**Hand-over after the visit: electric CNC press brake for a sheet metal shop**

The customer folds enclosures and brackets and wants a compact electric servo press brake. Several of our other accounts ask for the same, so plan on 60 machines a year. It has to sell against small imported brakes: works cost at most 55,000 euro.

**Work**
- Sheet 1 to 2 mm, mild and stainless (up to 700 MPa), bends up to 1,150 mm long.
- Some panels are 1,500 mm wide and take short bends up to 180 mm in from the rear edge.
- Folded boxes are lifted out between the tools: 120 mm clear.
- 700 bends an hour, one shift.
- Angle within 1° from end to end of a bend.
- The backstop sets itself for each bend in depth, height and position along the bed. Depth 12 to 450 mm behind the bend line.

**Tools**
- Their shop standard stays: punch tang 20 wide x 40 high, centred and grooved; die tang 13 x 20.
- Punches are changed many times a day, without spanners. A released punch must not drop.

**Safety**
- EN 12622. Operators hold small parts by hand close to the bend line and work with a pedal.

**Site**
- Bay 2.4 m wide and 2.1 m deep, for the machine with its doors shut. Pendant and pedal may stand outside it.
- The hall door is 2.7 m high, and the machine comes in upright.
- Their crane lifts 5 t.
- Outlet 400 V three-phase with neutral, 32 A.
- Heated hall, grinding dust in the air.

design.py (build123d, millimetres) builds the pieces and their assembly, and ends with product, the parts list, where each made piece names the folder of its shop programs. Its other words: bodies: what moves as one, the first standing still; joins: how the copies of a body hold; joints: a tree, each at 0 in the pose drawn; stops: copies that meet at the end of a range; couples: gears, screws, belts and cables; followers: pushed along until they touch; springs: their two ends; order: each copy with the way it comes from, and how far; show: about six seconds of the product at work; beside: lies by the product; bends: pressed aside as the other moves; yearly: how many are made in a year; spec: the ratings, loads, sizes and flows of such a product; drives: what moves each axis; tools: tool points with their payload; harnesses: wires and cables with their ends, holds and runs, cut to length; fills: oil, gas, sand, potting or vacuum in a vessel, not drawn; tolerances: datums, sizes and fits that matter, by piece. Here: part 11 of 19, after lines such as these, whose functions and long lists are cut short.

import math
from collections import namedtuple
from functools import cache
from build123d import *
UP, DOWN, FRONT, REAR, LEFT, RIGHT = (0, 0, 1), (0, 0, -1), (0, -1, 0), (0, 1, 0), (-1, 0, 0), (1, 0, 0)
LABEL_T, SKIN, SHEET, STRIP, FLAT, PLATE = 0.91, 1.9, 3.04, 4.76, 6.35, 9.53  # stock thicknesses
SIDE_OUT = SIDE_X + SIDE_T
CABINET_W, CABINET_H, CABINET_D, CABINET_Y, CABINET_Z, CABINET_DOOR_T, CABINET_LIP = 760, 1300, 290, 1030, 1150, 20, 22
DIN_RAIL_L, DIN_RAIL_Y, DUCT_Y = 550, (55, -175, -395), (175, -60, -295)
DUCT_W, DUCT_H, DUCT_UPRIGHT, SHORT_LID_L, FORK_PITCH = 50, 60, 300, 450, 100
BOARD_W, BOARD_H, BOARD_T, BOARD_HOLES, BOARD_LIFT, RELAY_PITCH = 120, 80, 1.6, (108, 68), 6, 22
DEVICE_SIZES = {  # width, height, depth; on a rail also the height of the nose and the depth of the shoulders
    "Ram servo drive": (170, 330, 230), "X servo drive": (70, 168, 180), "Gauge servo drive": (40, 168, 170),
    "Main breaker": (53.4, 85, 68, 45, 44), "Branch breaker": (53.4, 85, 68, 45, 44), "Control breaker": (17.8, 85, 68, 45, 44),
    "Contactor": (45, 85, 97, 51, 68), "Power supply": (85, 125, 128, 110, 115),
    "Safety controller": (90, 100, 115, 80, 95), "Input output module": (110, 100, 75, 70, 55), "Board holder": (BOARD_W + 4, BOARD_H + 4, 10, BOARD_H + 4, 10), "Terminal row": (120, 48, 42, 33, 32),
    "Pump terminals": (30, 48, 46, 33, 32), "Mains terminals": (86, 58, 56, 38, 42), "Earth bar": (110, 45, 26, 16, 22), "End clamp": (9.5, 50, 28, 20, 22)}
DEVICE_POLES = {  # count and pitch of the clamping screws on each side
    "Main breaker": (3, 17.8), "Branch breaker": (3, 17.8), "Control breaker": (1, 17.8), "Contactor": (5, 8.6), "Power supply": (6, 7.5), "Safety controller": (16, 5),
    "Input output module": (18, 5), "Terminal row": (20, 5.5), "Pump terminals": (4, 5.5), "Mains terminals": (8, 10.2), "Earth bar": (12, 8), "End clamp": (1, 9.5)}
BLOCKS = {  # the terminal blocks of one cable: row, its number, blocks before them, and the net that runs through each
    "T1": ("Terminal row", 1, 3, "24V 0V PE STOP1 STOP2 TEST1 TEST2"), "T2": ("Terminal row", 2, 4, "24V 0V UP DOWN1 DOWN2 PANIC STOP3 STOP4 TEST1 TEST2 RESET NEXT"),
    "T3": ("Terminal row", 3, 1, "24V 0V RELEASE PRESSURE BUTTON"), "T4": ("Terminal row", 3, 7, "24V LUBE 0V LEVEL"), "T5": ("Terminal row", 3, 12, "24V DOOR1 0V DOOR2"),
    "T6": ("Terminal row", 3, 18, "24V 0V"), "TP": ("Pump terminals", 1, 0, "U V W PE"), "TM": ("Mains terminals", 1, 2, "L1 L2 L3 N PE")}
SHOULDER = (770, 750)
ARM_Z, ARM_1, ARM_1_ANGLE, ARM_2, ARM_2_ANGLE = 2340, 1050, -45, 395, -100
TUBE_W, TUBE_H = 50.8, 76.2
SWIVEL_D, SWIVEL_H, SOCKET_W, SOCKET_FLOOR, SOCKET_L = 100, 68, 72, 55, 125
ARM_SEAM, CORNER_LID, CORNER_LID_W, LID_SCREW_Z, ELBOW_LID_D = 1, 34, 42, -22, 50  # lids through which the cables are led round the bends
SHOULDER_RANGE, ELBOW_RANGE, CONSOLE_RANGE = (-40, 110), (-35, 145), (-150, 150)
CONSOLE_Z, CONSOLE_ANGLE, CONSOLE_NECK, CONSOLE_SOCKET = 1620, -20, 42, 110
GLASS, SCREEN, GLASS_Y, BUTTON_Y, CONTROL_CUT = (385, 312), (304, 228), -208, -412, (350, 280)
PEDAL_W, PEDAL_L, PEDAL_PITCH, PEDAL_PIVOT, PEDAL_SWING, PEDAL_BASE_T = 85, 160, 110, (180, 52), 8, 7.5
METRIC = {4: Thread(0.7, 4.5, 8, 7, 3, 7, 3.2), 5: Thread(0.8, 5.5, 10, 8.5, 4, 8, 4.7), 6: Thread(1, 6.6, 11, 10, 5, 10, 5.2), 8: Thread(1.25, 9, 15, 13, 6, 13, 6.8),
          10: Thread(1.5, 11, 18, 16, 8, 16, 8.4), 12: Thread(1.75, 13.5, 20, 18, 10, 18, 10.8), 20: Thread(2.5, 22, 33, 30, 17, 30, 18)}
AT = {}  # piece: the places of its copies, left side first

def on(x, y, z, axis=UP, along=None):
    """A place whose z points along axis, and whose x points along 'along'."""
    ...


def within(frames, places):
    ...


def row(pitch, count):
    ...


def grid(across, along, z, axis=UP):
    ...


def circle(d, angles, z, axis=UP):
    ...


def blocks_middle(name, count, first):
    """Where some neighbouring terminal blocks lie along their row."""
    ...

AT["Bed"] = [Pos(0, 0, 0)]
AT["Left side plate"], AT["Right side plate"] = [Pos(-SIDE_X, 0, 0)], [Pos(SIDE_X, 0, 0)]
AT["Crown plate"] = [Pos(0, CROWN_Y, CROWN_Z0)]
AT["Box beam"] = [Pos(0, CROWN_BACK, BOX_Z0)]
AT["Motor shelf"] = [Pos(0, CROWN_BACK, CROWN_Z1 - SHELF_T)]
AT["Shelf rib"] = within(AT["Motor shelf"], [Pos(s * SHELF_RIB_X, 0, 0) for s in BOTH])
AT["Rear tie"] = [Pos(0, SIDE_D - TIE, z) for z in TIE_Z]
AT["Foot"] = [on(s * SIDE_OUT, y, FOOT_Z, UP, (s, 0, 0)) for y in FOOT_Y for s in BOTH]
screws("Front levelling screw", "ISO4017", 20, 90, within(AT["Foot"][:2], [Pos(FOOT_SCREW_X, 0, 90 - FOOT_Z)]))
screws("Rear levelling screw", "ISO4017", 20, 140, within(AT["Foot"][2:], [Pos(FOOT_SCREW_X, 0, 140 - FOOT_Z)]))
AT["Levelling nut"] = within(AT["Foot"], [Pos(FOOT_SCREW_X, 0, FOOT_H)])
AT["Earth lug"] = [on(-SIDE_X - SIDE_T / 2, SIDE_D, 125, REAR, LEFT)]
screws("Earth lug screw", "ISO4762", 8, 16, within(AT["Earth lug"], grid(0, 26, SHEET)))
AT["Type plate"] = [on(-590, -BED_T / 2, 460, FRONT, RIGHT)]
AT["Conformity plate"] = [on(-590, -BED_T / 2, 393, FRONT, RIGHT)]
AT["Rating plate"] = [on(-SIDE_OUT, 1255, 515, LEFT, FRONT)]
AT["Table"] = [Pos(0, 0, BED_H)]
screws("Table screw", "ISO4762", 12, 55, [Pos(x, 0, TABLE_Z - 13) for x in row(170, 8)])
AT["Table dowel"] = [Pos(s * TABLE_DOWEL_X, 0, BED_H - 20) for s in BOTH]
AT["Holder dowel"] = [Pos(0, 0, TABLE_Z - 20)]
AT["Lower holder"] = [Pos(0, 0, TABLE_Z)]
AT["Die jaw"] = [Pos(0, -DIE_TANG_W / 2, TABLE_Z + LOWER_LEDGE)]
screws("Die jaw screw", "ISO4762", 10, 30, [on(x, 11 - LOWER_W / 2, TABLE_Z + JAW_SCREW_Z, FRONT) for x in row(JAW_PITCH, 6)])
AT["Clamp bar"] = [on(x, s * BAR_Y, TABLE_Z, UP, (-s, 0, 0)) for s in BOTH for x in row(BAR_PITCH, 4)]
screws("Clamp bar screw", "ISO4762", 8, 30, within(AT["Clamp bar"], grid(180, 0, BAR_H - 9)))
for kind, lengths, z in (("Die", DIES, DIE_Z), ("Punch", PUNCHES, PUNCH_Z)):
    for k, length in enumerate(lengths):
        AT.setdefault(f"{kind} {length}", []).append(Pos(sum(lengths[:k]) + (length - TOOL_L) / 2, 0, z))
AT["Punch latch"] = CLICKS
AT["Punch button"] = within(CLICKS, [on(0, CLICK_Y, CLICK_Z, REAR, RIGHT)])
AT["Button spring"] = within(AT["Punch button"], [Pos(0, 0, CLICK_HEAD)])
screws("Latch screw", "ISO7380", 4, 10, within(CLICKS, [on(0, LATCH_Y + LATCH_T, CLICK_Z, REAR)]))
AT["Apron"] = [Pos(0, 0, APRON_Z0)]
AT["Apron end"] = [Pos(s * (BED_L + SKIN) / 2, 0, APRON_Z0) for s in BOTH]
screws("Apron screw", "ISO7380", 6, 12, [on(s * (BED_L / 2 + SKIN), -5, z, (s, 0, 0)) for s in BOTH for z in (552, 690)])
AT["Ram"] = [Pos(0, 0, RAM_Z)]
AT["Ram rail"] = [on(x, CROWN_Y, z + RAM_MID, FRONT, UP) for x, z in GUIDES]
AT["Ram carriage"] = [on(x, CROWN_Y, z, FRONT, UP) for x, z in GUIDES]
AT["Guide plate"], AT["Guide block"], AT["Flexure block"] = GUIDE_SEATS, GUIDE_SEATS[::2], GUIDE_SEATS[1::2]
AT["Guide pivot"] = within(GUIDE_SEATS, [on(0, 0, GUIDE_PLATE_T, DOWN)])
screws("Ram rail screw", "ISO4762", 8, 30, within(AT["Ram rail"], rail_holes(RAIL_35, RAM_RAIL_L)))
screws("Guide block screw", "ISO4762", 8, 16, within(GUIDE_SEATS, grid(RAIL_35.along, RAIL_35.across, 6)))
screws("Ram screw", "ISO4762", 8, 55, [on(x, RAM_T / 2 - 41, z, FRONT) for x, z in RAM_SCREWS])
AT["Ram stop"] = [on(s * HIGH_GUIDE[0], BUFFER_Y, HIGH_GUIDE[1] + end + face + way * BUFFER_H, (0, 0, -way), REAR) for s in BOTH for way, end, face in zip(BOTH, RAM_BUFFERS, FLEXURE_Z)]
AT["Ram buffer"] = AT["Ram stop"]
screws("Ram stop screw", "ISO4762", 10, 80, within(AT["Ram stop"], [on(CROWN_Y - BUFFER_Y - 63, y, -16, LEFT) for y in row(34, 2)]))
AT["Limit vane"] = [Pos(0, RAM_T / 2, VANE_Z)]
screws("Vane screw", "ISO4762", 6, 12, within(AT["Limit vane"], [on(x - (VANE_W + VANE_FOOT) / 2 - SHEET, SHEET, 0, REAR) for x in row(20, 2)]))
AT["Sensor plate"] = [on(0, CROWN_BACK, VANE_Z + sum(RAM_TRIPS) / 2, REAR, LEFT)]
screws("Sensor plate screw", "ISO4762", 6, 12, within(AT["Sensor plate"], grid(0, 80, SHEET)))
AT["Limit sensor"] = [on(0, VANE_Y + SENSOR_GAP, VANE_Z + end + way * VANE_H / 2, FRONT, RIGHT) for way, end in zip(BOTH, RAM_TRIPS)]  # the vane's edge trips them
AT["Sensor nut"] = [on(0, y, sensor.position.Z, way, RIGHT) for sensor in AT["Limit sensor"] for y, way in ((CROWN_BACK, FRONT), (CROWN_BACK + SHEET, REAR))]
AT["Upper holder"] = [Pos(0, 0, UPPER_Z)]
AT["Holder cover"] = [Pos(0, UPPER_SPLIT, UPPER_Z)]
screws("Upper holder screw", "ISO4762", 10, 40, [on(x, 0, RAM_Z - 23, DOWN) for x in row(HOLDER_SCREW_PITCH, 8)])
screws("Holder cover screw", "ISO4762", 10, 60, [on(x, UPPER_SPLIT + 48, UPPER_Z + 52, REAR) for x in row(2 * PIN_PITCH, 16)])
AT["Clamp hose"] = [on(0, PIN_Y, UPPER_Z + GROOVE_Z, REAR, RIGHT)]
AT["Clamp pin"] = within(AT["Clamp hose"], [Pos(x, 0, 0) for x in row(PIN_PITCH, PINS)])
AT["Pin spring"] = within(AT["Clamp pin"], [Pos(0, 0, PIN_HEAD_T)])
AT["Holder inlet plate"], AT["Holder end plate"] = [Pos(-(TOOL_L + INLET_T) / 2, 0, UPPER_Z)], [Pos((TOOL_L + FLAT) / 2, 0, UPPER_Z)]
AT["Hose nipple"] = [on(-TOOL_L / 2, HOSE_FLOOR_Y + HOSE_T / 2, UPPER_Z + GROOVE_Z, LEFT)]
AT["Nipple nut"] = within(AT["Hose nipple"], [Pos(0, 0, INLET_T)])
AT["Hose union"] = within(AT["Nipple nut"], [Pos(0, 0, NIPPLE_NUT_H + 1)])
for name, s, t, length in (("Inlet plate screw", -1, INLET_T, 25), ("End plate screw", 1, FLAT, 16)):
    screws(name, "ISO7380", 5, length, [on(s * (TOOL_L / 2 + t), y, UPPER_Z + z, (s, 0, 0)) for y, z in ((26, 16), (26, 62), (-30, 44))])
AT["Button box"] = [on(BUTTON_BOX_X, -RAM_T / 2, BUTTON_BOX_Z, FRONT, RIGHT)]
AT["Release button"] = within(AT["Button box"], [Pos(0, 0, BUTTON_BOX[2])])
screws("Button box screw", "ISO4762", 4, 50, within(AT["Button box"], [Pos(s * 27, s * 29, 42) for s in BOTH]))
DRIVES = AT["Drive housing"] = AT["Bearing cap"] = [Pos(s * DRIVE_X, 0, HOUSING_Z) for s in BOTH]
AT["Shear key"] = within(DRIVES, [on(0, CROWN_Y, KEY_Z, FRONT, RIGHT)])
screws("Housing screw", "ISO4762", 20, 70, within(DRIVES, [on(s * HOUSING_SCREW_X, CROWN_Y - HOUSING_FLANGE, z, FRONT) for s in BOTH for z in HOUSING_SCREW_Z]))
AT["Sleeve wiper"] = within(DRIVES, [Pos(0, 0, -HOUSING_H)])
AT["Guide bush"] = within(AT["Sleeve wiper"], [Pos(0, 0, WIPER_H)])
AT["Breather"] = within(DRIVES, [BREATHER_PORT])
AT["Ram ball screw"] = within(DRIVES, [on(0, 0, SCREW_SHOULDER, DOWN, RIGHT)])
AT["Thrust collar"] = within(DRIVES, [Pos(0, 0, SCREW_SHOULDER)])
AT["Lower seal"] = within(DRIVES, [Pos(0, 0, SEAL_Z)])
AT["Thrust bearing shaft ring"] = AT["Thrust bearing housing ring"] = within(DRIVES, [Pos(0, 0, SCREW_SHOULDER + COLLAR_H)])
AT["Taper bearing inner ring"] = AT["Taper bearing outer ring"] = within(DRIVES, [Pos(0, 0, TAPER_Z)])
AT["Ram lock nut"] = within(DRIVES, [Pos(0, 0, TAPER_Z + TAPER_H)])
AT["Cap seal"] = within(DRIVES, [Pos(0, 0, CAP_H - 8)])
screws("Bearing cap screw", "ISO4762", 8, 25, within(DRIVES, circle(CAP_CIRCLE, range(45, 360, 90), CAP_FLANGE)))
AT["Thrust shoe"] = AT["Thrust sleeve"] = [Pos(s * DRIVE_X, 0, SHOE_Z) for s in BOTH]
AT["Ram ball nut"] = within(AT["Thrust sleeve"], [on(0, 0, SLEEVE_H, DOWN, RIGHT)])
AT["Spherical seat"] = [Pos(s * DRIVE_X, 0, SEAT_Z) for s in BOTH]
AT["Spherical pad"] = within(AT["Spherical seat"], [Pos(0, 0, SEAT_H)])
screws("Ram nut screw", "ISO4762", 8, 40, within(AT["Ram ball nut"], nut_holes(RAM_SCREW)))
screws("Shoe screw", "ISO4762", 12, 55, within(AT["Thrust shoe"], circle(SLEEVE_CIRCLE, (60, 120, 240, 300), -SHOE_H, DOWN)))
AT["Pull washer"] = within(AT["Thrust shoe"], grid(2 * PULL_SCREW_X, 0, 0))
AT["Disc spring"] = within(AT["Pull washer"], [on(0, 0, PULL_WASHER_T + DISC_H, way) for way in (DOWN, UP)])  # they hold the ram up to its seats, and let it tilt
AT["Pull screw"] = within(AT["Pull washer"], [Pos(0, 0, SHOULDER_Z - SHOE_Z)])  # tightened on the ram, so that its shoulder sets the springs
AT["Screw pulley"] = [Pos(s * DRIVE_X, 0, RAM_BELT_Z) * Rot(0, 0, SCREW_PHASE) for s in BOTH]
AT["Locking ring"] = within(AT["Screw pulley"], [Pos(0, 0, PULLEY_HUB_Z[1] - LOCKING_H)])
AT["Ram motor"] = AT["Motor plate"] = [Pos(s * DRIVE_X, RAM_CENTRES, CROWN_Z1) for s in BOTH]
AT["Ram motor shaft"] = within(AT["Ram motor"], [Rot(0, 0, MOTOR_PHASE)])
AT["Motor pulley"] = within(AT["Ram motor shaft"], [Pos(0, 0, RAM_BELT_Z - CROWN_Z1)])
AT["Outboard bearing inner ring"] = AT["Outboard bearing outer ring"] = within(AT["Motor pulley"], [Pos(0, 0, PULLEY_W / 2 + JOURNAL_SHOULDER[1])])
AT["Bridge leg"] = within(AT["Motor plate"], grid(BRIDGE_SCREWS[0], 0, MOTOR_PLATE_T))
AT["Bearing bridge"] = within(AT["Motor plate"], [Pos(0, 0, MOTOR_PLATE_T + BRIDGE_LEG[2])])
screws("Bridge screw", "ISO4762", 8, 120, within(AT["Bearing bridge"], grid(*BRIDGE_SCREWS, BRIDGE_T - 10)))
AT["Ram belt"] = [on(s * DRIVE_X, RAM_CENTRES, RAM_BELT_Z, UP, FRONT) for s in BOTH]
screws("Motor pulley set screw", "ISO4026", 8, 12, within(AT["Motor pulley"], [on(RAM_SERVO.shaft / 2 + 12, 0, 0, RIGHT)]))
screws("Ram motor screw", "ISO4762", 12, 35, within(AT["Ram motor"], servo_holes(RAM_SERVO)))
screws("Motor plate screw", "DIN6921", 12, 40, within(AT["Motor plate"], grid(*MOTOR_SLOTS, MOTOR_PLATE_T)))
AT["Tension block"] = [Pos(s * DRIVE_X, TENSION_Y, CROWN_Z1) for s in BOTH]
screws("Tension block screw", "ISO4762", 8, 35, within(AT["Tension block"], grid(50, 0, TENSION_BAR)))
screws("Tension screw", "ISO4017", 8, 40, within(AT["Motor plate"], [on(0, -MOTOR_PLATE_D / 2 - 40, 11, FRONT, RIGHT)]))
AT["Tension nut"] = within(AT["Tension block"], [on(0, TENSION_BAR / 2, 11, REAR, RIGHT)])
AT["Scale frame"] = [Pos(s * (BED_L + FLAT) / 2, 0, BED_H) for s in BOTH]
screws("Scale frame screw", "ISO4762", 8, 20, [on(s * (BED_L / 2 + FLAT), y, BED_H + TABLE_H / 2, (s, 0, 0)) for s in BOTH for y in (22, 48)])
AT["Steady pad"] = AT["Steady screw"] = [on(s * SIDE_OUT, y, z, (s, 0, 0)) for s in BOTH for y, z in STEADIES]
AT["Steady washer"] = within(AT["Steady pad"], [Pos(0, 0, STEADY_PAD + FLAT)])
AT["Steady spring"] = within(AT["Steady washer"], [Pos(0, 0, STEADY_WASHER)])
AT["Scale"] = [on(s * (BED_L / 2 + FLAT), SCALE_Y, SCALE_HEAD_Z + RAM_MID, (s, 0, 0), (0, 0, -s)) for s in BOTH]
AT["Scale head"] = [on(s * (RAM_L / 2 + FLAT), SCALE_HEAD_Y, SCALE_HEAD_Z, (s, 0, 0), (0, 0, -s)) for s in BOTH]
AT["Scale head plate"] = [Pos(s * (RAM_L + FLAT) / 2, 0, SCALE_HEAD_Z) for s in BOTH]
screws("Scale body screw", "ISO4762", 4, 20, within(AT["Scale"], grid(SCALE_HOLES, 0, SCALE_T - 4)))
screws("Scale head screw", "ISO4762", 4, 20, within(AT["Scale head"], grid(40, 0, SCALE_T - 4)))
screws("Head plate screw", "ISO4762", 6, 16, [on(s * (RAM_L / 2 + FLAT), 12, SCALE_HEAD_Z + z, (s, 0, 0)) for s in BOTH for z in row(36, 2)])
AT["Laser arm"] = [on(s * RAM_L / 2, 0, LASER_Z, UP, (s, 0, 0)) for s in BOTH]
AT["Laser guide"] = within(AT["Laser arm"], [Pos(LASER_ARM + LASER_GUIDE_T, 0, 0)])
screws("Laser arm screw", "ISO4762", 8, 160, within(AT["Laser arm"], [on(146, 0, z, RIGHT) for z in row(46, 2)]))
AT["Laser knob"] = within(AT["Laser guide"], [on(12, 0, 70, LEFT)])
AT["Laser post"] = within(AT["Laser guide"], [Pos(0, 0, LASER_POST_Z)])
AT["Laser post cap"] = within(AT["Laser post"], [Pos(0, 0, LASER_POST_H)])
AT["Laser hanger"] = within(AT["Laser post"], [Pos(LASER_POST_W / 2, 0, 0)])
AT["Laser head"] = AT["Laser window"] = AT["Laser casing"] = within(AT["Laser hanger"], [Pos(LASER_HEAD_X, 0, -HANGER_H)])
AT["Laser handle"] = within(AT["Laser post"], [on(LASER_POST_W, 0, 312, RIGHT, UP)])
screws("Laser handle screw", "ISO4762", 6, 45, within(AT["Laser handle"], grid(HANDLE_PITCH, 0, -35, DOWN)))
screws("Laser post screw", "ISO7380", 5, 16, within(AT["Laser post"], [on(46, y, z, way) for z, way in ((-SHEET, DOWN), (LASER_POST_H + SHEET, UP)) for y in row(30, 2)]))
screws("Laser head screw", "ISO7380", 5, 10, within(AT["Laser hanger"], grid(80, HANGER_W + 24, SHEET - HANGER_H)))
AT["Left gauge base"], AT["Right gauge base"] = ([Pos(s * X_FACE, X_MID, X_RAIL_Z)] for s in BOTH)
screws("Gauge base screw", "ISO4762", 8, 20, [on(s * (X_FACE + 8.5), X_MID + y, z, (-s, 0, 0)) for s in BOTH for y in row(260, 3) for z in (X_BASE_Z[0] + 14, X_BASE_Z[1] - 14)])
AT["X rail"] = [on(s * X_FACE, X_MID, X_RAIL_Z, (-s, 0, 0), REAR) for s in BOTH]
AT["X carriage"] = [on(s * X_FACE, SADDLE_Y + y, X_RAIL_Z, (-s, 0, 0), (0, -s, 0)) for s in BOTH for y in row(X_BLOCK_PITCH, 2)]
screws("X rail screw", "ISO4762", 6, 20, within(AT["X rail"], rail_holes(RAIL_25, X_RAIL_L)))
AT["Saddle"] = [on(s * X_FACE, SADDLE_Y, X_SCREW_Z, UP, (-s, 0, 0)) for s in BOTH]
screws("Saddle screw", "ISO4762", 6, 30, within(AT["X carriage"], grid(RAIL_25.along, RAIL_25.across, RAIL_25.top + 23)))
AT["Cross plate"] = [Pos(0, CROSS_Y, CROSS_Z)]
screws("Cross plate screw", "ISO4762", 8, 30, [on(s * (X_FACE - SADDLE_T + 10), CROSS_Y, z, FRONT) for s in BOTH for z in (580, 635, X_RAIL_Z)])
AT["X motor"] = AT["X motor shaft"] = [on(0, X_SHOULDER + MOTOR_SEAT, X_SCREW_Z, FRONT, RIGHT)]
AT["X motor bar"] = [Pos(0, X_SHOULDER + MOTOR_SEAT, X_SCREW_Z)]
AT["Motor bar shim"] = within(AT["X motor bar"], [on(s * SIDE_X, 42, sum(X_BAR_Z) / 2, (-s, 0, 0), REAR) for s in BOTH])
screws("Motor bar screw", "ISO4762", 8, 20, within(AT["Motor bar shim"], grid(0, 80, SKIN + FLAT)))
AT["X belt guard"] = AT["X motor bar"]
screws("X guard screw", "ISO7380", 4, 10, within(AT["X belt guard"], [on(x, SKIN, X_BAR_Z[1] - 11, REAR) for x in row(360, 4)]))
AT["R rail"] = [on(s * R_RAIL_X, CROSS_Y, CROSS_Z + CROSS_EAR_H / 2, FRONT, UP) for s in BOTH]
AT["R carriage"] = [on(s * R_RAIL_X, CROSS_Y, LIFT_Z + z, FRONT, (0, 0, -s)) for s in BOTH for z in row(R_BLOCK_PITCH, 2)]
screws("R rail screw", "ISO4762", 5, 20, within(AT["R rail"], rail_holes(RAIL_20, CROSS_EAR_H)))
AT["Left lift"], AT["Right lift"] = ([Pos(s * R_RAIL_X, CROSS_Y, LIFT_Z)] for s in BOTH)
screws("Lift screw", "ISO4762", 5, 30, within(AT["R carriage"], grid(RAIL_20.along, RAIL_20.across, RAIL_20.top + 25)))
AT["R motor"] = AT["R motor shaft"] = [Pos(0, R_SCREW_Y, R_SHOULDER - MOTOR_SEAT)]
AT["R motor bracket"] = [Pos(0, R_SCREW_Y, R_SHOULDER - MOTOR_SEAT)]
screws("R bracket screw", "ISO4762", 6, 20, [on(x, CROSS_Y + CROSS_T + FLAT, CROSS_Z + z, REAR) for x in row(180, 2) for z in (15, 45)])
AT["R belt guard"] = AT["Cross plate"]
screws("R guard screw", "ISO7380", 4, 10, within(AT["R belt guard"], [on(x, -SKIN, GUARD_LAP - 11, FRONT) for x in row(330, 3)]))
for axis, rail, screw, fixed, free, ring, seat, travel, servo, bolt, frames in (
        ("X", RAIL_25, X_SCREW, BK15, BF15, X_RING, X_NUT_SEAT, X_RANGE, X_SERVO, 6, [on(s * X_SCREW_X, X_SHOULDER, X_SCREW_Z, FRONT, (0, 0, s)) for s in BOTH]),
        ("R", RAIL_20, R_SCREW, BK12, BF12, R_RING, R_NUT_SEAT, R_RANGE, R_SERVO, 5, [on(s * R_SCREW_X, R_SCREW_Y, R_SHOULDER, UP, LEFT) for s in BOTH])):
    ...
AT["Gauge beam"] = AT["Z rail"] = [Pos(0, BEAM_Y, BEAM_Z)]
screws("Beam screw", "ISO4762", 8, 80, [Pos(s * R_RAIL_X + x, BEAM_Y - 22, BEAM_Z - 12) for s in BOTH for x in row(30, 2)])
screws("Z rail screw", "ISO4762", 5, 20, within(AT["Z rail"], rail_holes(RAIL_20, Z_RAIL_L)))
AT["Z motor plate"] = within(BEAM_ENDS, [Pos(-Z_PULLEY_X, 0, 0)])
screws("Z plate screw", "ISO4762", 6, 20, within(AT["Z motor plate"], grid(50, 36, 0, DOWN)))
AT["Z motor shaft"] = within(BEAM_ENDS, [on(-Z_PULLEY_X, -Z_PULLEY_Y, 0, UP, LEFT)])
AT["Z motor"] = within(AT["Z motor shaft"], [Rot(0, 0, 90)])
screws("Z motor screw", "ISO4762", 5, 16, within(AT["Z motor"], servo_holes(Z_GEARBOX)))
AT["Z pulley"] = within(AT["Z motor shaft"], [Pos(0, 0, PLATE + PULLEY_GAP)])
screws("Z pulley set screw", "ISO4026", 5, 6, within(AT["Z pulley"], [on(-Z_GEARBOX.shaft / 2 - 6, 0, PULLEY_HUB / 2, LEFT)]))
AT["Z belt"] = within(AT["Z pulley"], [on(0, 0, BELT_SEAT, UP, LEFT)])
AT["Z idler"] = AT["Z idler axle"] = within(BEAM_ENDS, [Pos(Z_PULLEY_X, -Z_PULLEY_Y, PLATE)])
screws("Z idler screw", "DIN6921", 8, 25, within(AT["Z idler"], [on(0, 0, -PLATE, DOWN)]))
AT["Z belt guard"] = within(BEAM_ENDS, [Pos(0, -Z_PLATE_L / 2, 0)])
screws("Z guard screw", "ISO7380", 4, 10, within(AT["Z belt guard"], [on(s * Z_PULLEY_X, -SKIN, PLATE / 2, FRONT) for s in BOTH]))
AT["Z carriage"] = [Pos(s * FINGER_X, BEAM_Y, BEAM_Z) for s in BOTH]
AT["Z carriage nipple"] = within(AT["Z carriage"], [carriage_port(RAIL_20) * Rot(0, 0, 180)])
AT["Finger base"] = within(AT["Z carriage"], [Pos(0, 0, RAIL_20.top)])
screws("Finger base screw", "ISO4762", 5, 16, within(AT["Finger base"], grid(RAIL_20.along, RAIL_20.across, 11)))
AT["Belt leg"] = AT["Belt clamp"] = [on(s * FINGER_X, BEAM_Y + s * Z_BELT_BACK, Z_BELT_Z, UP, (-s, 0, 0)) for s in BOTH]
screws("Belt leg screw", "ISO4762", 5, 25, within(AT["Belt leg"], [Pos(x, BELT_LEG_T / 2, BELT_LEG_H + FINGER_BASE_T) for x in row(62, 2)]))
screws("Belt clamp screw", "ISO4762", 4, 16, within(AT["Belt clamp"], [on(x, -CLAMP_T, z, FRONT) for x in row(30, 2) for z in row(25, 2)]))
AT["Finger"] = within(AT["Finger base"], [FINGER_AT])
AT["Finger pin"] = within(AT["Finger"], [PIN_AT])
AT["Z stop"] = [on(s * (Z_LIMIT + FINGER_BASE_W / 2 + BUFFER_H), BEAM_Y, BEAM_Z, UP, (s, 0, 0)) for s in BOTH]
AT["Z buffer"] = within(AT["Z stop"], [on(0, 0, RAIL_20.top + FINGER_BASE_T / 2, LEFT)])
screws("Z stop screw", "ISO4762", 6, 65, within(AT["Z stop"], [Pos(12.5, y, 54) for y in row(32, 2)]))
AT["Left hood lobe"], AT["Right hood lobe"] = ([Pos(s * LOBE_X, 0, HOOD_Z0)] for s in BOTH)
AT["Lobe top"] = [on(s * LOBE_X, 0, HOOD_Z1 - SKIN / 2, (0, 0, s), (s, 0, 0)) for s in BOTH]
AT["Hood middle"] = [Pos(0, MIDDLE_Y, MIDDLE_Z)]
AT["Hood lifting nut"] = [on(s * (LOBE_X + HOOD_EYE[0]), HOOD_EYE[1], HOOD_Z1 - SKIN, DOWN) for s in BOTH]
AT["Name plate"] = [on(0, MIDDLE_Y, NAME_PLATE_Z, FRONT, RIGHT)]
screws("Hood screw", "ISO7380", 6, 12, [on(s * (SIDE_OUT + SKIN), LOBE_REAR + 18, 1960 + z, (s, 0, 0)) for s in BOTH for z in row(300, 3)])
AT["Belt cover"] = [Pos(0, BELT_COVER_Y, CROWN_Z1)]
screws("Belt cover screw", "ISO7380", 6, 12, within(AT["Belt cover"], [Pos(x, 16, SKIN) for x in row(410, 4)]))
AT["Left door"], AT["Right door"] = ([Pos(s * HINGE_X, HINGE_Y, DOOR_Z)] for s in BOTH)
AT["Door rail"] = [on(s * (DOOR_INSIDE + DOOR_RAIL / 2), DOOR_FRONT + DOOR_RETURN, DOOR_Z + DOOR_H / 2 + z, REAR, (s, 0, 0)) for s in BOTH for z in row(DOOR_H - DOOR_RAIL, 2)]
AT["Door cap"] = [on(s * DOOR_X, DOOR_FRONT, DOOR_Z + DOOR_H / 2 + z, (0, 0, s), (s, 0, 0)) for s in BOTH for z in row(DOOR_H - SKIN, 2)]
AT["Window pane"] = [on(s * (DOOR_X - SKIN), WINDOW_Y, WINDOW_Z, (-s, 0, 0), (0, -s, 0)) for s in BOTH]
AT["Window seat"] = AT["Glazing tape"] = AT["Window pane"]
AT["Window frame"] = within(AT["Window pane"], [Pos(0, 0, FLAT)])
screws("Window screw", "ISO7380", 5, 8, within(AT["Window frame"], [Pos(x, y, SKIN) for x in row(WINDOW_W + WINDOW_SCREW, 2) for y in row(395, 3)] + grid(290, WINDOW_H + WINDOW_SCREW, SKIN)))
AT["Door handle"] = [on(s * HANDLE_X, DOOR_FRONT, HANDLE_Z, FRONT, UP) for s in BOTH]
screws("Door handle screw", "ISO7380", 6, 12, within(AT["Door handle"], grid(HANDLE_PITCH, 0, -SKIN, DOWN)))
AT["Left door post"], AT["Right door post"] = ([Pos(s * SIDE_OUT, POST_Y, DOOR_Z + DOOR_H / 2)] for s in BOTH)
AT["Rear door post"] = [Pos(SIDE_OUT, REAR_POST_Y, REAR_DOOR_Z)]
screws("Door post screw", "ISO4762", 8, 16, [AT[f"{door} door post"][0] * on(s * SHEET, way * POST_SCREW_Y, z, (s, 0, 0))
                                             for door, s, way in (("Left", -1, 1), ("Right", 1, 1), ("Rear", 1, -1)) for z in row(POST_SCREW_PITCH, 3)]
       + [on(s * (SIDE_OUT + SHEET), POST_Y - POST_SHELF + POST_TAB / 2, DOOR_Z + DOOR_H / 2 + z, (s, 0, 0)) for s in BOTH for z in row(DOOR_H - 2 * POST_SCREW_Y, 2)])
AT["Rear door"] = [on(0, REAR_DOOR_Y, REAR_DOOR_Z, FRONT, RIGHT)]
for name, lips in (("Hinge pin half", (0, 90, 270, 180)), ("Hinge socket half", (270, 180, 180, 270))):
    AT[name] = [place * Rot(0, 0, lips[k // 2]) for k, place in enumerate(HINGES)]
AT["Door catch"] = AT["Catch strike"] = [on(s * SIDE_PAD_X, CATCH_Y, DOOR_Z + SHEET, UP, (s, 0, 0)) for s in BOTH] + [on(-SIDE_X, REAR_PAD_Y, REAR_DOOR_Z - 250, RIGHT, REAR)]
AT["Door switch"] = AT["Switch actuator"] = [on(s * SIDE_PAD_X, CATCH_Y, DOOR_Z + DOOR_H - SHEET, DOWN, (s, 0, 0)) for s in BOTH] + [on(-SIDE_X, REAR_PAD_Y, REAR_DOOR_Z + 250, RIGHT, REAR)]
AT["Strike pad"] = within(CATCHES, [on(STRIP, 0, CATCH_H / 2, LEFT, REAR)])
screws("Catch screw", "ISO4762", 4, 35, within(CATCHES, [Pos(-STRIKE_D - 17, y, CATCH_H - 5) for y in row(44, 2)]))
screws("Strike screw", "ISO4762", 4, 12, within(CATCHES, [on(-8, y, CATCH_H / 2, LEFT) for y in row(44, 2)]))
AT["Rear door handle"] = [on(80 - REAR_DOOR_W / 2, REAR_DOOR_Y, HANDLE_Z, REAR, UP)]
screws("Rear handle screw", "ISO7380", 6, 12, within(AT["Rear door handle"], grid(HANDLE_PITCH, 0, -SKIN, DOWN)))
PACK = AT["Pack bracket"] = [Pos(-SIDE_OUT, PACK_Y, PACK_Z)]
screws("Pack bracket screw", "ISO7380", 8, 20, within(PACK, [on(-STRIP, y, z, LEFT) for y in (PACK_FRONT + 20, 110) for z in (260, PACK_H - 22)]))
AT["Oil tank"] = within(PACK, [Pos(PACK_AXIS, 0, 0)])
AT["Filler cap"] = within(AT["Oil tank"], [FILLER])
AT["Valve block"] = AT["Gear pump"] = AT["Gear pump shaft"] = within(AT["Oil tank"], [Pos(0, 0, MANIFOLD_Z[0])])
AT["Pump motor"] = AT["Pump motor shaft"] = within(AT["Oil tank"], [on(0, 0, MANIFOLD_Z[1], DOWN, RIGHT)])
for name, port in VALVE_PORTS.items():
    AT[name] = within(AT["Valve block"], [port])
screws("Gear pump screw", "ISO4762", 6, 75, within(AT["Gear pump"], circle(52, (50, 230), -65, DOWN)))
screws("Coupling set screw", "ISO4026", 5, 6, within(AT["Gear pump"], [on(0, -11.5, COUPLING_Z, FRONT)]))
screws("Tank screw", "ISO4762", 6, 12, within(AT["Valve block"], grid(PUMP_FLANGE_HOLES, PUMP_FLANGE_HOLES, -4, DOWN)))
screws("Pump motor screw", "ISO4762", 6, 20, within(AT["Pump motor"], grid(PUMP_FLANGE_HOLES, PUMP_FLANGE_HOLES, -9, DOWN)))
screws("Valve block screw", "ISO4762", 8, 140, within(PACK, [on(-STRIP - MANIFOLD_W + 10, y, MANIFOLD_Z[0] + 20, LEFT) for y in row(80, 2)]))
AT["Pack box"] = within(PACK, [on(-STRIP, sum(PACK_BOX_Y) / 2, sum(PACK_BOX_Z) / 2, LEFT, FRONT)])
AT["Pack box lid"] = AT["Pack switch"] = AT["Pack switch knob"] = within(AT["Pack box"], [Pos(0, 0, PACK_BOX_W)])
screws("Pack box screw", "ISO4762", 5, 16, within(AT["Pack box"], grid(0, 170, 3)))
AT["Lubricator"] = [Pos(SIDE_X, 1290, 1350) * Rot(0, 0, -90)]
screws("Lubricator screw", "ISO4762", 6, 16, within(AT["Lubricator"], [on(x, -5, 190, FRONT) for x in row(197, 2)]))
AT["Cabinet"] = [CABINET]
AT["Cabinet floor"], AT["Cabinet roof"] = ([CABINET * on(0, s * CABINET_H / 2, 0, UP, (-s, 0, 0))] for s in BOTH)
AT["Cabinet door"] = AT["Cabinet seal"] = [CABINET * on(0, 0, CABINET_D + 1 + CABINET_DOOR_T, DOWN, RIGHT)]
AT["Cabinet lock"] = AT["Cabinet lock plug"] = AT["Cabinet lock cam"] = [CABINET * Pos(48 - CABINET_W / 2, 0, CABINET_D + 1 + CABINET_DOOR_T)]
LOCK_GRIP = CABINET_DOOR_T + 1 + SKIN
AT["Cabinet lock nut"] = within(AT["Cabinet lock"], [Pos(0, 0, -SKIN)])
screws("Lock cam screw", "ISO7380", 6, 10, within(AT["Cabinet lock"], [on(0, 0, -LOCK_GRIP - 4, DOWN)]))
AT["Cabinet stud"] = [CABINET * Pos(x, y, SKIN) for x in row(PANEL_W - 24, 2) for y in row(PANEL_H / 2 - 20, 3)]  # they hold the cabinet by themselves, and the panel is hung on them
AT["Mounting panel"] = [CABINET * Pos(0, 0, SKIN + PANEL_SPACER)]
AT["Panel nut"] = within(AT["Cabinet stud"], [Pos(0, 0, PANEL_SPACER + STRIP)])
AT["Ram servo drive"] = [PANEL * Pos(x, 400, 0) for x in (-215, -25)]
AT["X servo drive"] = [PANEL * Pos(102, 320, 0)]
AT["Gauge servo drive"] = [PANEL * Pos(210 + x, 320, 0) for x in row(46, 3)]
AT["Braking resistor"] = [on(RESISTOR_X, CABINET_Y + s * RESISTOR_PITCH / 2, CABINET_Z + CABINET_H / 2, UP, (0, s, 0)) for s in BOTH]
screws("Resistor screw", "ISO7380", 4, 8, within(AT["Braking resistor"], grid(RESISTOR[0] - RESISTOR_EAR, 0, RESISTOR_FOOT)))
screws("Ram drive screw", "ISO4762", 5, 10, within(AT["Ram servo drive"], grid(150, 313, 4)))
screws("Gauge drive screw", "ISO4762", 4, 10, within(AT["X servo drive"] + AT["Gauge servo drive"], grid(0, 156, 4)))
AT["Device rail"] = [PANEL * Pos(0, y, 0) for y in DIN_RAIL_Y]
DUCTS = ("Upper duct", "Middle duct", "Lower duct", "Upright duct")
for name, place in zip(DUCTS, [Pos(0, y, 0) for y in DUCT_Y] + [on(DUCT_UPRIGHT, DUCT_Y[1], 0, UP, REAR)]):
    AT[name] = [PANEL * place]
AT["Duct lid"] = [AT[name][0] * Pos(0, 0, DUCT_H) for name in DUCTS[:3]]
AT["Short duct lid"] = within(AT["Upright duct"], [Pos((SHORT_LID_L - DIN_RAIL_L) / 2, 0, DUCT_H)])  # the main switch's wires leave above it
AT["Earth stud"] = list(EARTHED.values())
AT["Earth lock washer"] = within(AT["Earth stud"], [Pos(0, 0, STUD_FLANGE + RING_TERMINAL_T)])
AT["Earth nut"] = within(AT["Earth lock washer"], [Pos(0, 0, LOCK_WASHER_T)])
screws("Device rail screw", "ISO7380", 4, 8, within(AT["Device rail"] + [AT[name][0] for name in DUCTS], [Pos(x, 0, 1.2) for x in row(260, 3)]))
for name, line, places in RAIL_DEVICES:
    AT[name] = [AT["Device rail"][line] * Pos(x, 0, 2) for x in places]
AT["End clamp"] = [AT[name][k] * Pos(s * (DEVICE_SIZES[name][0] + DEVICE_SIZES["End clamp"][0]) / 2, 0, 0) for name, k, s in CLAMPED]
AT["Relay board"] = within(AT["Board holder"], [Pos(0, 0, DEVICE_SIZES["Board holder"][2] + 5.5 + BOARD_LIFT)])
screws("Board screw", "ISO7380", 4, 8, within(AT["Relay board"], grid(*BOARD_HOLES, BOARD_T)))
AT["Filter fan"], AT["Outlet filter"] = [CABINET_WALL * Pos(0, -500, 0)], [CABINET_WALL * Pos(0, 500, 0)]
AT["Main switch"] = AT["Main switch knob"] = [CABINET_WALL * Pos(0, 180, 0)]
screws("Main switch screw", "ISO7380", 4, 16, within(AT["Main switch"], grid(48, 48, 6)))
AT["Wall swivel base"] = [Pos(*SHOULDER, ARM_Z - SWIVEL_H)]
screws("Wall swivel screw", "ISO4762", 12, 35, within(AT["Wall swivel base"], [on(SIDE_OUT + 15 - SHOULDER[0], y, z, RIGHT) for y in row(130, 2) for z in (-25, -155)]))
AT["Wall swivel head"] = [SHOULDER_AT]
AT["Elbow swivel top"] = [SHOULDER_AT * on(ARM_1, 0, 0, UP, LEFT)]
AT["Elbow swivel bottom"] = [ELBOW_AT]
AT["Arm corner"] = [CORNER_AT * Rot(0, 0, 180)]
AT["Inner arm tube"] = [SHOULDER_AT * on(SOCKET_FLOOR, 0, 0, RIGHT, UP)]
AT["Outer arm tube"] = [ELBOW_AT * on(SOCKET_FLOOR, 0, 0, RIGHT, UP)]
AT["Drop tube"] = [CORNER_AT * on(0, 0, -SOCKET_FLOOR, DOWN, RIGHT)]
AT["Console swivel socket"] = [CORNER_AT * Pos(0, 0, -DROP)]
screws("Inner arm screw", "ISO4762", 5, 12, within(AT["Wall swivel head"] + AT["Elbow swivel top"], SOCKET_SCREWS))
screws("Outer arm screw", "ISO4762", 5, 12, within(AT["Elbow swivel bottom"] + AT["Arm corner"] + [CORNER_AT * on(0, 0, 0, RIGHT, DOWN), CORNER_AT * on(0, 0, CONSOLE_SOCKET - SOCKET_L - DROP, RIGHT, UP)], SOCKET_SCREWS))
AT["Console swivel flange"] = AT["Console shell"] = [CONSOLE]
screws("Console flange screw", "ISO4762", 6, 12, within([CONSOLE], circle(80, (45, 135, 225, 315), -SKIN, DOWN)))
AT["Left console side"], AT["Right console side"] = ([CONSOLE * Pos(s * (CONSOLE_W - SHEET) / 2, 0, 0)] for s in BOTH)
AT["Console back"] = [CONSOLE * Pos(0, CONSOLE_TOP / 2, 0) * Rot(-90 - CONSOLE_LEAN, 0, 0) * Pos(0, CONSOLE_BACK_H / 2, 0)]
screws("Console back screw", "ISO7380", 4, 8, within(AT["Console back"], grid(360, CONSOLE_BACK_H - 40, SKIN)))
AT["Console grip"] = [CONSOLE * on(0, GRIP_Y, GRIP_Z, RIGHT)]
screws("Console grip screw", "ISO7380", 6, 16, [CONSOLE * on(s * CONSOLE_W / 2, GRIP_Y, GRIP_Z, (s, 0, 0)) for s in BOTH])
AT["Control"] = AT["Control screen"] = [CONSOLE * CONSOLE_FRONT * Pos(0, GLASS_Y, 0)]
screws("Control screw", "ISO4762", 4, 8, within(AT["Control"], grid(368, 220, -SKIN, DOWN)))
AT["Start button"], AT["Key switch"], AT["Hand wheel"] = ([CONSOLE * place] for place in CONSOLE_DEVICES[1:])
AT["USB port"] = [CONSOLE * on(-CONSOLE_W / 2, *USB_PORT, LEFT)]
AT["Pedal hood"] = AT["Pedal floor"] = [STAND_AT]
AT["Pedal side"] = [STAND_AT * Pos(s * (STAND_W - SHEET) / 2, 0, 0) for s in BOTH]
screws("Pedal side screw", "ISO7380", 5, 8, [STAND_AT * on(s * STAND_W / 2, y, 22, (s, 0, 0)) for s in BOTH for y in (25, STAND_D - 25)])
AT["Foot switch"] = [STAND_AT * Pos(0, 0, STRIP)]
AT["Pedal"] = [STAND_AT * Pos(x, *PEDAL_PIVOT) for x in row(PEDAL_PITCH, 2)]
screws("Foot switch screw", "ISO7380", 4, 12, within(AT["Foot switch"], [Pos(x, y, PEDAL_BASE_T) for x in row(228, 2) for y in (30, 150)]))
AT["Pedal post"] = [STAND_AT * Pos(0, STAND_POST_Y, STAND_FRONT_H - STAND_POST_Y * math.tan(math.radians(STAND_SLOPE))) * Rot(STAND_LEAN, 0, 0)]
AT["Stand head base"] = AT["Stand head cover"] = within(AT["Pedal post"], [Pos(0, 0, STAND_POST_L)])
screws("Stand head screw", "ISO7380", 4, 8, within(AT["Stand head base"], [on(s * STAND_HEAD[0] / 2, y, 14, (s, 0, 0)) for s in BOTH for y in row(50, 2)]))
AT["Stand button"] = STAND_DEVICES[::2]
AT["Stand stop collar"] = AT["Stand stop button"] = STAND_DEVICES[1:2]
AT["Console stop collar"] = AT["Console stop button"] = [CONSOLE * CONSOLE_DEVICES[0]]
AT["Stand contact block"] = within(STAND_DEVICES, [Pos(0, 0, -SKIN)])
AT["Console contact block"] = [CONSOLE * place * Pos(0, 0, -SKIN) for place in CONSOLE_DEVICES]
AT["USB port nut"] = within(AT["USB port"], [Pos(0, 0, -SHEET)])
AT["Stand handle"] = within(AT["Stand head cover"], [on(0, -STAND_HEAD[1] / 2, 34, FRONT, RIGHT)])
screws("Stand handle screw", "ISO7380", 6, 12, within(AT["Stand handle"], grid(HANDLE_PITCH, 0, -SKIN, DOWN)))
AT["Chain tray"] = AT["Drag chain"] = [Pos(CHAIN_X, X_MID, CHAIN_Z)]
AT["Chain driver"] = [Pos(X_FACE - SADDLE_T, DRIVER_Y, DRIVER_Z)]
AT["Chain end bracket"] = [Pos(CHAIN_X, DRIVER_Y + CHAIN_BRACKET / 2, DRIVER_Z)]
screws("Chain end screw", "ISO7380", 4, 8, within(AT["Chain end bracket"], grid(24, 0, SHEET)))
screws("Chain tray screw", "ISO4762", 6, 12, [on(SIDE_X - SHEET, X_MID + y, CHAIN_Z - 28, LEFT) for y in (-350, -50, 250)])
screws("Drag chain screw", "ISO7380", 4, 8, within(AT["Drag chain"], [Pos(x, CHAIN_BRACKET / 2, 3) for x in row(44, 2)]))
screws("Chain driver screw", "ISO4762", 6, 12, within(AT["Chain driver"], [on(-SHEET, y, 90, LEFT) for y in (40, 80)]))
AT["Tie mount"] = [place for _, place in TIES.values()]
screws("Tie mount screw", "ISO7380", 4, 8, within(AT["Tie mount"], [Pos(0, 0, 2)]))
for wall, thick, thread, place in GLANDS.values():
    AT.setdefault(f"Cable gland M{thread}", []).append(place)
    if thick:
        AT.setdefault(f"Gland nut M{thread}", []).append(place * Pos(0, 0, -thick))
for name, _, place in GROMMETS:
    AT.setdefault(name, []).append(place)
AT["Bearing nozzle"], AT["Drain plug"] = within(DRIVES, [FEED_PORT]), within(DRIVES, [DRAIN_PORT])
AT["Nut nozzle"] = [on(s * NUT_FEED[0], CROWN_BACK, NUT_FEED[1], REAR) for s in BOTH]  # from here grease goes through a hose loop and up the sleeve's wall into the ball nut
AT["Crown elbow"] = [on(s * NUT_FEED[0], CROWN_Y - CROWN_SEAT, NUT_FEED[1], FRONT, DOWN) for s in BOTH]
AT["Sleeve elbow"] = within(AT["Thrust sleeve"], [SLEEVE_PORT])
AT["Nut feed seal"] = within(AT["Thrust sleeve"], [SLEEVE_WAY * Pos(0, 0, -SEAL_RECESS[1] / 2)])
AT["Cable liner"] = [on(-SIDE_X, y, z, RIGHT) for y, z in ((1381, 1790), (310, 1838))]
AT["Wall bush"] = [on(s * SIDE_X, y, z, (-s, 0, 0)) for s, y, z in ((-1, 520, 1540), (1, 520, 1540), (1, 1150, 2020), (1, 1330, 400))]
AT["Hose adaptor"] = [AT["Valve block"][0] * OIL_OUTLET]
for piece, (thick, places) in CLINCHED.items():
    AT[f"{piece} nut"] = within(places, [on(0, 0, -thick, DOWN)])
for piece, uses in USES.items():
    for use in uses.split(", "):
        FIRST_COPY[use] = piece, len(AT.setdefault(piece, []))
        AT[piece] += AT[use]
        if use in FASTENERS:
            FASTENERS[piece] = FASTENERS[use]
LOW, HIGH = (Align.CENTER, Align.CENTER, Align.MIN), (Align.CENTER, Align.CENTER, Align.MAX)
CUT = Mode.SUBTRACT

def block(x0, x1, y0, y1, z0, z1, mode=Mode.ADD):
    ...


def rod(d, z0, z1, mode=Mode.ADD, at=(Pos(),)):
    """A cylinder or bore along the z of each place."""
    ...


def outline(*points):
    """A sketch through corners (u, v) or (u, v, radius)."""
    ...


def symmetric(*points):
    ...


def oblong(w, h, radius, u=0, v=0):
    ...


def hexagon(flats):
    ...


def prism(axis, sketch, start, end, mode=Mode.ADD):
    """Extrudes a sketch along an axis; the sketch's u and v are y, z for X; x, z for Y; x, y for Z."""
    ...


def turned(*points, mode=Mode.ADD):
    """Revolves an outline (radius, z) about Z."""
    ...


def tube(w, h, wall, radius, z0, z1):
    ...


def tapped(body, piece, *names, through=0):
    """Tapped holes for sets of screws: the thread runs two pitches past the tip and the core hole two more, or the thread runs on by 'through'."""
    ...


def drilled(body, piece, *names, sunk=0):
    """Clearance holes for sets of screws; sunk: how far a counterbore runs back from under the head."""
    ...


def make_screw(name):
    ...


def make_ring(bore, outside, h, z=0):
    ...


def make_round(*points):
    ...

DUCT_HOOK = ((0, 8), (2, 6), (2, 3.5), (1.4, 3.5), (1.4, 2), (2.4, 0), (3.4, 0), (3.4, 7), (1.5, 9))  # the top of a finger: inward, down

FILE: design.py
def make_wiring_duct(name):
    half = DUCT_W / 2
    split_up = {"Board holder", *(unit for unit, *_ in BLOCKS.values())}
    units = [place for unit in DEVICE_SIZES if unit not in split_up for place in AT[unit]] + within(AT["Relay board"], [Pos(x, 0, 0) for x in row(RELAY_PITCH, 4)])
    units += [AT[unit][n - 1] * Pos(blocks_middle(unit, len(nets.split()), first), 0, 0) for unit, n, first, nets in BLOCKS.values()]
    beside = [AT[other][0] * Pos(DIN_RAIL_L / 2, 0, 0) for other in DUCTS[:3]] if name == DUCTS[3] else units
    with BuildPart() as duct:
        prism("X", symmetric((half, 0), *((half - inward, DUCT_H - down) for inward, down in DUCT_HOOK), (half - 1.5, 1.2)), -DIN_RAIL_L / 2, DIN_RAIL_L / 2)
        with Locations((0, 0, 15)):
            with GridLocations(25, 1, 21, 1):
                Box(8.5, DUCT_W, DUCT_H, align=LOW, mode=CUT)
        for x, y, _ in (place.position for place in within([AT[name][0].inverse()], beside)):
            if abs(y) < 230:  # fingers are broken out where a bundle leaves
                block(x - 16, x + 16, 0, math.copysign(half, y), 15, DUCT_H, CUT)
        drilled(duct, name, "Device rail screw")
    return duct.part


def make_rail_device(name):
    w, h, d, nose, shoulder = DEVICE_SIZES[name]
    with BuildPart() as device:
        Box(w, h, shoulder + 5.5, align=LOW)
        Box(w, nose, d + 5.5, align=LOW)
        Box(w, 33.6, 5.5, align=LOW, mode=CUT)  # clips over the rail
        block(-w / 2, w / 2, -17.6, 17.6, 4.3, 5.5, CUT)
        if name in DEVICE_POLES:
            count, pitch = DEVICE_POLES[name]
            rod(min(0.6 * pitch, (h - nose) / 3, 7), -4, 0, CUT, [Pos(x, y, shoulder + 5.5) for x in row(pitch, count) for y in row((h + nose) / 2, 2)])
        if name in ("Main breaker", "Branch breaker", "Terminal row", "Pump terminals", "Mains terminals"):
            with Locations(*[(x, 0, d + 5.5) for x in row(pitch, count - 1)]):  # seams between the poles
                Box(0.6, nose, 2, mode=CUT)
        if "breaker" in name:
            block(3 - w / 2, w / 2 - 3, 2, 9, d + 5.5, d + 14)  # toggle
    return device.part


def make_board_holder():
    top = DEVICE_SIZES["Board holder"][2] + 5.5
    with BuildPart() as holder:
        add(make_rail_device("Board holder"))
        rod(9, 0, BOARD_LIFT, at=grid(*BOARD_HOLES, top))
        with Locations(*grid(0, BOARD_H - 1, top)):  # ledges under the terminals
            Box(BOARD_W, 3, BOARD_LIFT, align=LOW)
        tapped(holder, "Board holder", "Board screw")
    return holder.part


def make_cabinet_seal():
    with BuildPart() as seal:
        tube(CABINET_W - 12, CABINET_H - 12, 12, 20, SKIN, SKIN + 20)
    return seal.part


def make_filter(depth):
    with BuildPart() as grille:
        prism("Z", oblong(204, 204, 8), 0, 24)
        Box(176.6, 176.6, depth, align=HIGH)
        with Locations((0, 0, -SKIN - 0.1)):
            Box(178.2, 40, 4, align=HIGH)  # barbs
        with Locations((0, 0, 24)):
            with GridLocations(1, 20, 1, 8):
                Box(170, 10, 16, mode=CUT)
    return grille.part


def make_main_switch():
    with BuildPart() as body:
        prism("Z", oblong(64, 64, 6), -60, -SKIN)
        tapped(body, "Main switch", "Main switch screw")
    return body.part


def make_main_switch_knob():
    with BuildPart() as knob:
        prism("Z", oblong(64, 64, 4), 0, 6)
        rod(44, 6, 14)
        prism("Z", oblong(12, 48, 4), 14, 32)
        rod(10, -SKIN, 0)
        drilled(knob, "Main switch knob", "Main switch screw")
    return knob.part


def make_cabinet_lock():
    return make_round((6.05, 4), (14, 4, 2), (14, 0), (11, 0), (11, 0.1 - LOCK_GRIP), (6.05, 0.1 - LOCK_GRIP))


def make_cabinet_lock_plug():
    with BuildPart() as plug:
        rod(12, -LOCK_GRIP, 4.05)
        rod(16, 4.05, 6)
        block(-4, 4, -4, 4, -LOCK_GRIP - 3.5, 13)  # squares for the key and the cam
        tapped(plug, "Cabinet lock plug", "Lock cam screw")
    return plug.part


def make_cabinet_lock_cam():
    with BuildPart() as cam:
        prism("Z", oblong(20, 48, 6, 0, -14), -LOCK_GRIP - 4, -LOCK_GRIP)
        block(-4, 4, -4, 4, -LOCK_GRIP - 4, -LOCK_GRIP, CUT)
    return cam.part


def make_foot_switch():
    y, z = PEDAL_PIVOT[0], PEDAL_PIVOT[1] - STRIP
    with BuildPart() as base:
        prism("Z", oblong(244, 200, 8, 0, 110), 0, PEDAL_BASE_T)
        for x in row(PEDAL_PITCH, 3):  # cheeks, which carry the pivot and hold the contacts
            prism("X", oblong(40, z + 14, 8, y, z / 2 + 7), x - (PEDAL_PITCH - PEDAL_W) / 2 + 0.3, x + (PEDAL_PITCH - PEDAL_W) / 2 - 0.3)
        rod(8, -PEDAL_PITCH, PEDAL_PITCH, at=[on(0, y, z, RIGHT)])
        with Locations(Pos(0, y, z) * Rot(PEDAL_SWING, 0, 0)):  # the pedals come down on this bar
            block(-PEDAL_PITCH, PEDAL_PITCH, 20 - PEDAL_L, 35 - PEDAL_L, -26, -10)
        block(-PEDAL_PITCH, PEDAL_PITCH, y + 14, y + 24, 0, z - 10)  # and their heels rest on this one
        drilled(base, "Foot switch", "Foot switch screw")
    return base.part


def make_pedal():
    with BuildPart() as pedal:
        prism("X", outline((24, -10), (24, 10, 6), (-PEDAL_L, 10, 8), (-PEDAL_L, -10)), -PEDAL_W / 2, PEDAL_W / 2)
        with Locations((0, -PEDAL_L / 2, 10)):
            with GridLocations(1, 14, 1, 9):
                Box(PEDAL_W - 14, 5, 3)  # tread
        rod(8.2, -PEDAL_W, PEDAL_W, CUT, [on(0, 0, 0, RIGHT)])
    return pedal.part


def swivel_spigot(z, play=0, mode=Mode.ADD):
    """The collared spigot that hangs under the plane z, or with play the room for it."""
    turned((0, z), (30 + play, z), (30 + play, z - 26 + play), (34 + play, z - 26 + play), (34 + play, z - 34 - play), (0, z - 34 - play), mode=mode)
    if not play:
        rod(8, z - 6, z, at=[Pos(41, 0, 0)])  # stop pin


def swivel_seat(z, start, end):
    """The seat for a spigot, with a groove in which the stop pin runs from start to end, in degrees."""
    swivel_spigot(z, 0.05, CUT)
    revolve(Rot(0, 0, start) * (Plane.XZ * outline((36.8, z - 7), (45.2, z - 7), (45.2, z), (36.8, z))), axis=Axis.Z, revolution_arc=end - start, mode=CUT)
    rod(8.1, z - 7, z, CUT, circle(82, (start, end), 0))


def arm_socket():
    prism("X", oblong(SOCKET_W, SWIVEL_D - 2, 16), 0, SOCKET_L)


def arm_socket_room():
    prism("X", oblong(TUBE_W + 0.2, TUBE_H, 8), SOCKET_FLOOR, SOCKET_L, CUT)
    prism("X", oblong(40, 60, 10), 0, SOCKET_FLOOR, CUT)


def make_swivel_elbow(name, screw, way):
    """way -1: the barrel hangs down and has the spigot; 1: it stands up and has the seat."""
    with BuildPart() as elbow:
        turned((0, way * SWIVEL_H), (SWIVEL_D / 2, way * SWIVEL_H, 2), (SWIVEL_D / 2, -way * SWIVEL_D / 2, 24), (0, -way * SWIVEL_D / 2))
        arm_socket()
        if way < 0:
            swivel_spigot(-SWIVEL_H)
            rod(44, -SWIVEL_H - 34, 30, CUT)
        else:
            pin = ARM_1_ANGLE + 180 - ARM_2_ANGLE
            swivel_seat(SWIVEL_H, pin - ELBOW_RANGE[1], pin - ELBOW_RANGE[0])
            rod(44, -30, SWIVEL_H, CUT)
        arm_socket_room()
        add(make_ring(ELBOW_LID_D - 2 * ARM_SEAM, ELBOW_LID_D, 4 * ARM_SEAM, -way * SWIVEL_D / 2 - 2 * ARM_SEAM), mode=CUT)
        drilled(elbow, name, screw, sunk=8)
    return elbow.part


def make_wall_swivel_base():
    wall = SIDE_OUT - SHOULDER[0]
    with BuildPart() as base:
        turned((0, 0), (SWIVEL_D / 2, 0, 2), (SWIVEL_D / 2, -130, 10), (0, -130))
        prism("X", oblong(170, 180, 15, 0, -90), wall, wall + 15)
        prism("Y", outline((wall, -10), (-20, -10), (-20, -120), (wall, -175)), -30, 30)
        swivel_seat(0, *(ARM_1_ANGLE + a for a in SHOULDER_RANGE))
        rod(44, -130, 0, CUT)
        drilled(base, "Wall swivel base", "Wall swivel screw")
    return base.part


def make_arm_corner():
    half, side = SWIVEL_D / 2 - 1, CORNER_LID_W / 2
    floor, lid_screw = half - ARM_SEAM, on(-half, 0, LID_SCREW_Z, LEFT)
    with BuildPart() as seam:
        block(-half, CORNER_LID, -side, side, -CORNER_LID, half)
        block(-half, CORNER_LID - ARM_SEAM, ARM_SEAM - side, side - ARM_SEAM, ARM_SEAM - CORNER_LID, half, CUT)
        prism("Y", outline((half, floor), (-floor, floor, 55 - ARM_SEAM), (-floor, -half), (half, -half)), -side, side, CUT)
    with BuildPart() as corner:
        prism("Y", outline((SOCKET_L, half), (-half, half, 55), (-half, -SOCKET_L), (half, -SOCKET_L), (half, -half, 10), (SOCKET_L, -half)), -SOCKET_W / 2, SOCKET_W / 2)
        fillet([e for e in corner.edges() if abs(abs(e.center().Y) - SOCKET_W / 2) < 0.01 and e.center().X < SOCKET_L - 1 and e.center().Z > 1 - SOCKET_L], 14)
        add(seam.part, mode=CUT)
        add(lid_screw * make_ring(METRIC[5].head, METRIC[5].sink, 3, -3), mode=CUT)  # the lid's sunk screw
        prism("X", Pos(0, LID_SCREW_Z) * hexagon(METRIC[5].key), -half, 2.5 - half, CUT)
        arm_socket_room()
        prism("Z", oblong(TUBE_H, TUBE_W + 0.2, 8), -SOCKET_L, -SOCKET_FLOOR, CUT)
        prism("Z", oblong(56, 40, 10), -SOCKET_FLOOR, 20, CUT)
        drilled(corner, "Arm corner", "Outer arm screw", sunk=8)
    return corner.part


def make_console_swivel_socket():
    with BuildPart() as socket:
        turned((0, 0), (SWIVEL_D / 2 + 4, 0, 2), (SWIVEL_D / 2 + 4, 16, 4), (0, 16))
        prism("Z", oblong(SWIVEL_D - 2, SOCKET_W, 22), 16, CONSOLE_SOCKET)
        swivel_spigot(0)
        prism("Z", oblong(TUBE_H, TUBE_W + 0.2, 8), CONSOLE_SOCKET - SOCKET_L + SOCKET_FLOOR, CONSOLE_SOCKET, CUT)
        rod(44, -34, CONSOLE_SOCKET, CUT)
        drilled(socket, "Console swivel socket", "Outer arm screw", sunk=8)
    return socket.part


def make_console_swivel_flange():
    pin = ARM_2_ANGLE - CONSOLE_ANGLE
    with BuildPart() as flange:
        turned((0, 0), (SWIVEL_D / 2 + 4, 0), (SWIVEL_D / 2 + 4, CONSOLE_NECK, 2), (0, CONSOLE_NECK))
        swivel_seat(CONSOLE_NECK, pin - CONSOLE_RANGE[1], pin - CONSOLE_RANGE[0])
        rod(44, 0, CONSOLE_NECK, CUT)
        tapped(flange, "Console swivel flange", "Console flange screw")
    return flange.part


def make_control():
    with BuildPart() as control:
        prism("Z", oblong(*GLASS, 4), 0, 10)
        Box(CONTROL_CUT[0] - 2, CONTROL_CUT[1] - 2, 50, align=HIGH)
        add(make_control_screen(), mode=CUT)
        tapped(control, "Control", "Control screw", through=1.4)
        tapped(control, "Control", "Tie mount screw")
    return control.part


def make_control_screen():
    with BuildPart() as screen:
        block(-SCREEN[0] / 2, SCREEN[0] / 2, -SCREEN[1] / 2, SCREEN[1] / 2, 8, 10)
    return screen.part


def make_panel_device(*front):
    """The front of a 22 mm device, from its rim on the panel to its axis, with the threaded neck."""
    return make_round((0, -13), (11, -13), (11, 0), *front)


def make_key_switch():
    with BuildPart() as switch:
        add(make_panel_device((14.5, 0), (14.5, 12, 2), (0, 12)))
        prism("X", oblong(22, 26, 6, 0, 24), -1.5, 1.5)
    return switch.part


def make_hand_wheel():
    with BuildPart() as wheel:
        add(make_panel_device((32, 0), (32, 6), (27, 8), (25, 24, 3), (0, 24)))
        rod(9, 24, 40, at=[Pos(14, 8, 0)])
    return wheel.part


def make_contact_block():
    with BuildPart() as contacts:
        rod(29, -14, 0)
        block(-15, 15, -19, 19, -34, -14)
        rod(22, -13, 0, CUT)
    return contacts.part


def make_push_button():
    return make_panel_device((14.5, 0), (14.5, 10, 1), (11.5, 10), (11.5, 13, 1), (0, 13))


def make_stop_collar(d):
    return make_panel_device((d / 2, 0), (d / 2, 1.5), (14.5, 1.5), (14.5, 16), (0, 16))


def make_stop_button(d):
    return make_round((0, 16), (10, 16), (10, 22), (d / 2, 24), (d / 2, 34, 5), (0, 36))


def make_tie_mount():
    screw = make_screw("Tie mount screw")
    with BuildPart() as mount:
        prism("Z", oblong(22, 15, 3), 0, 9)
        block(-3, 3, -8, 8, 4.5, 7, CUT)
        rod(8, 2, 9, CUT)
        with Locations((0, 0, 2)):
            add(screw)
    return mount.part
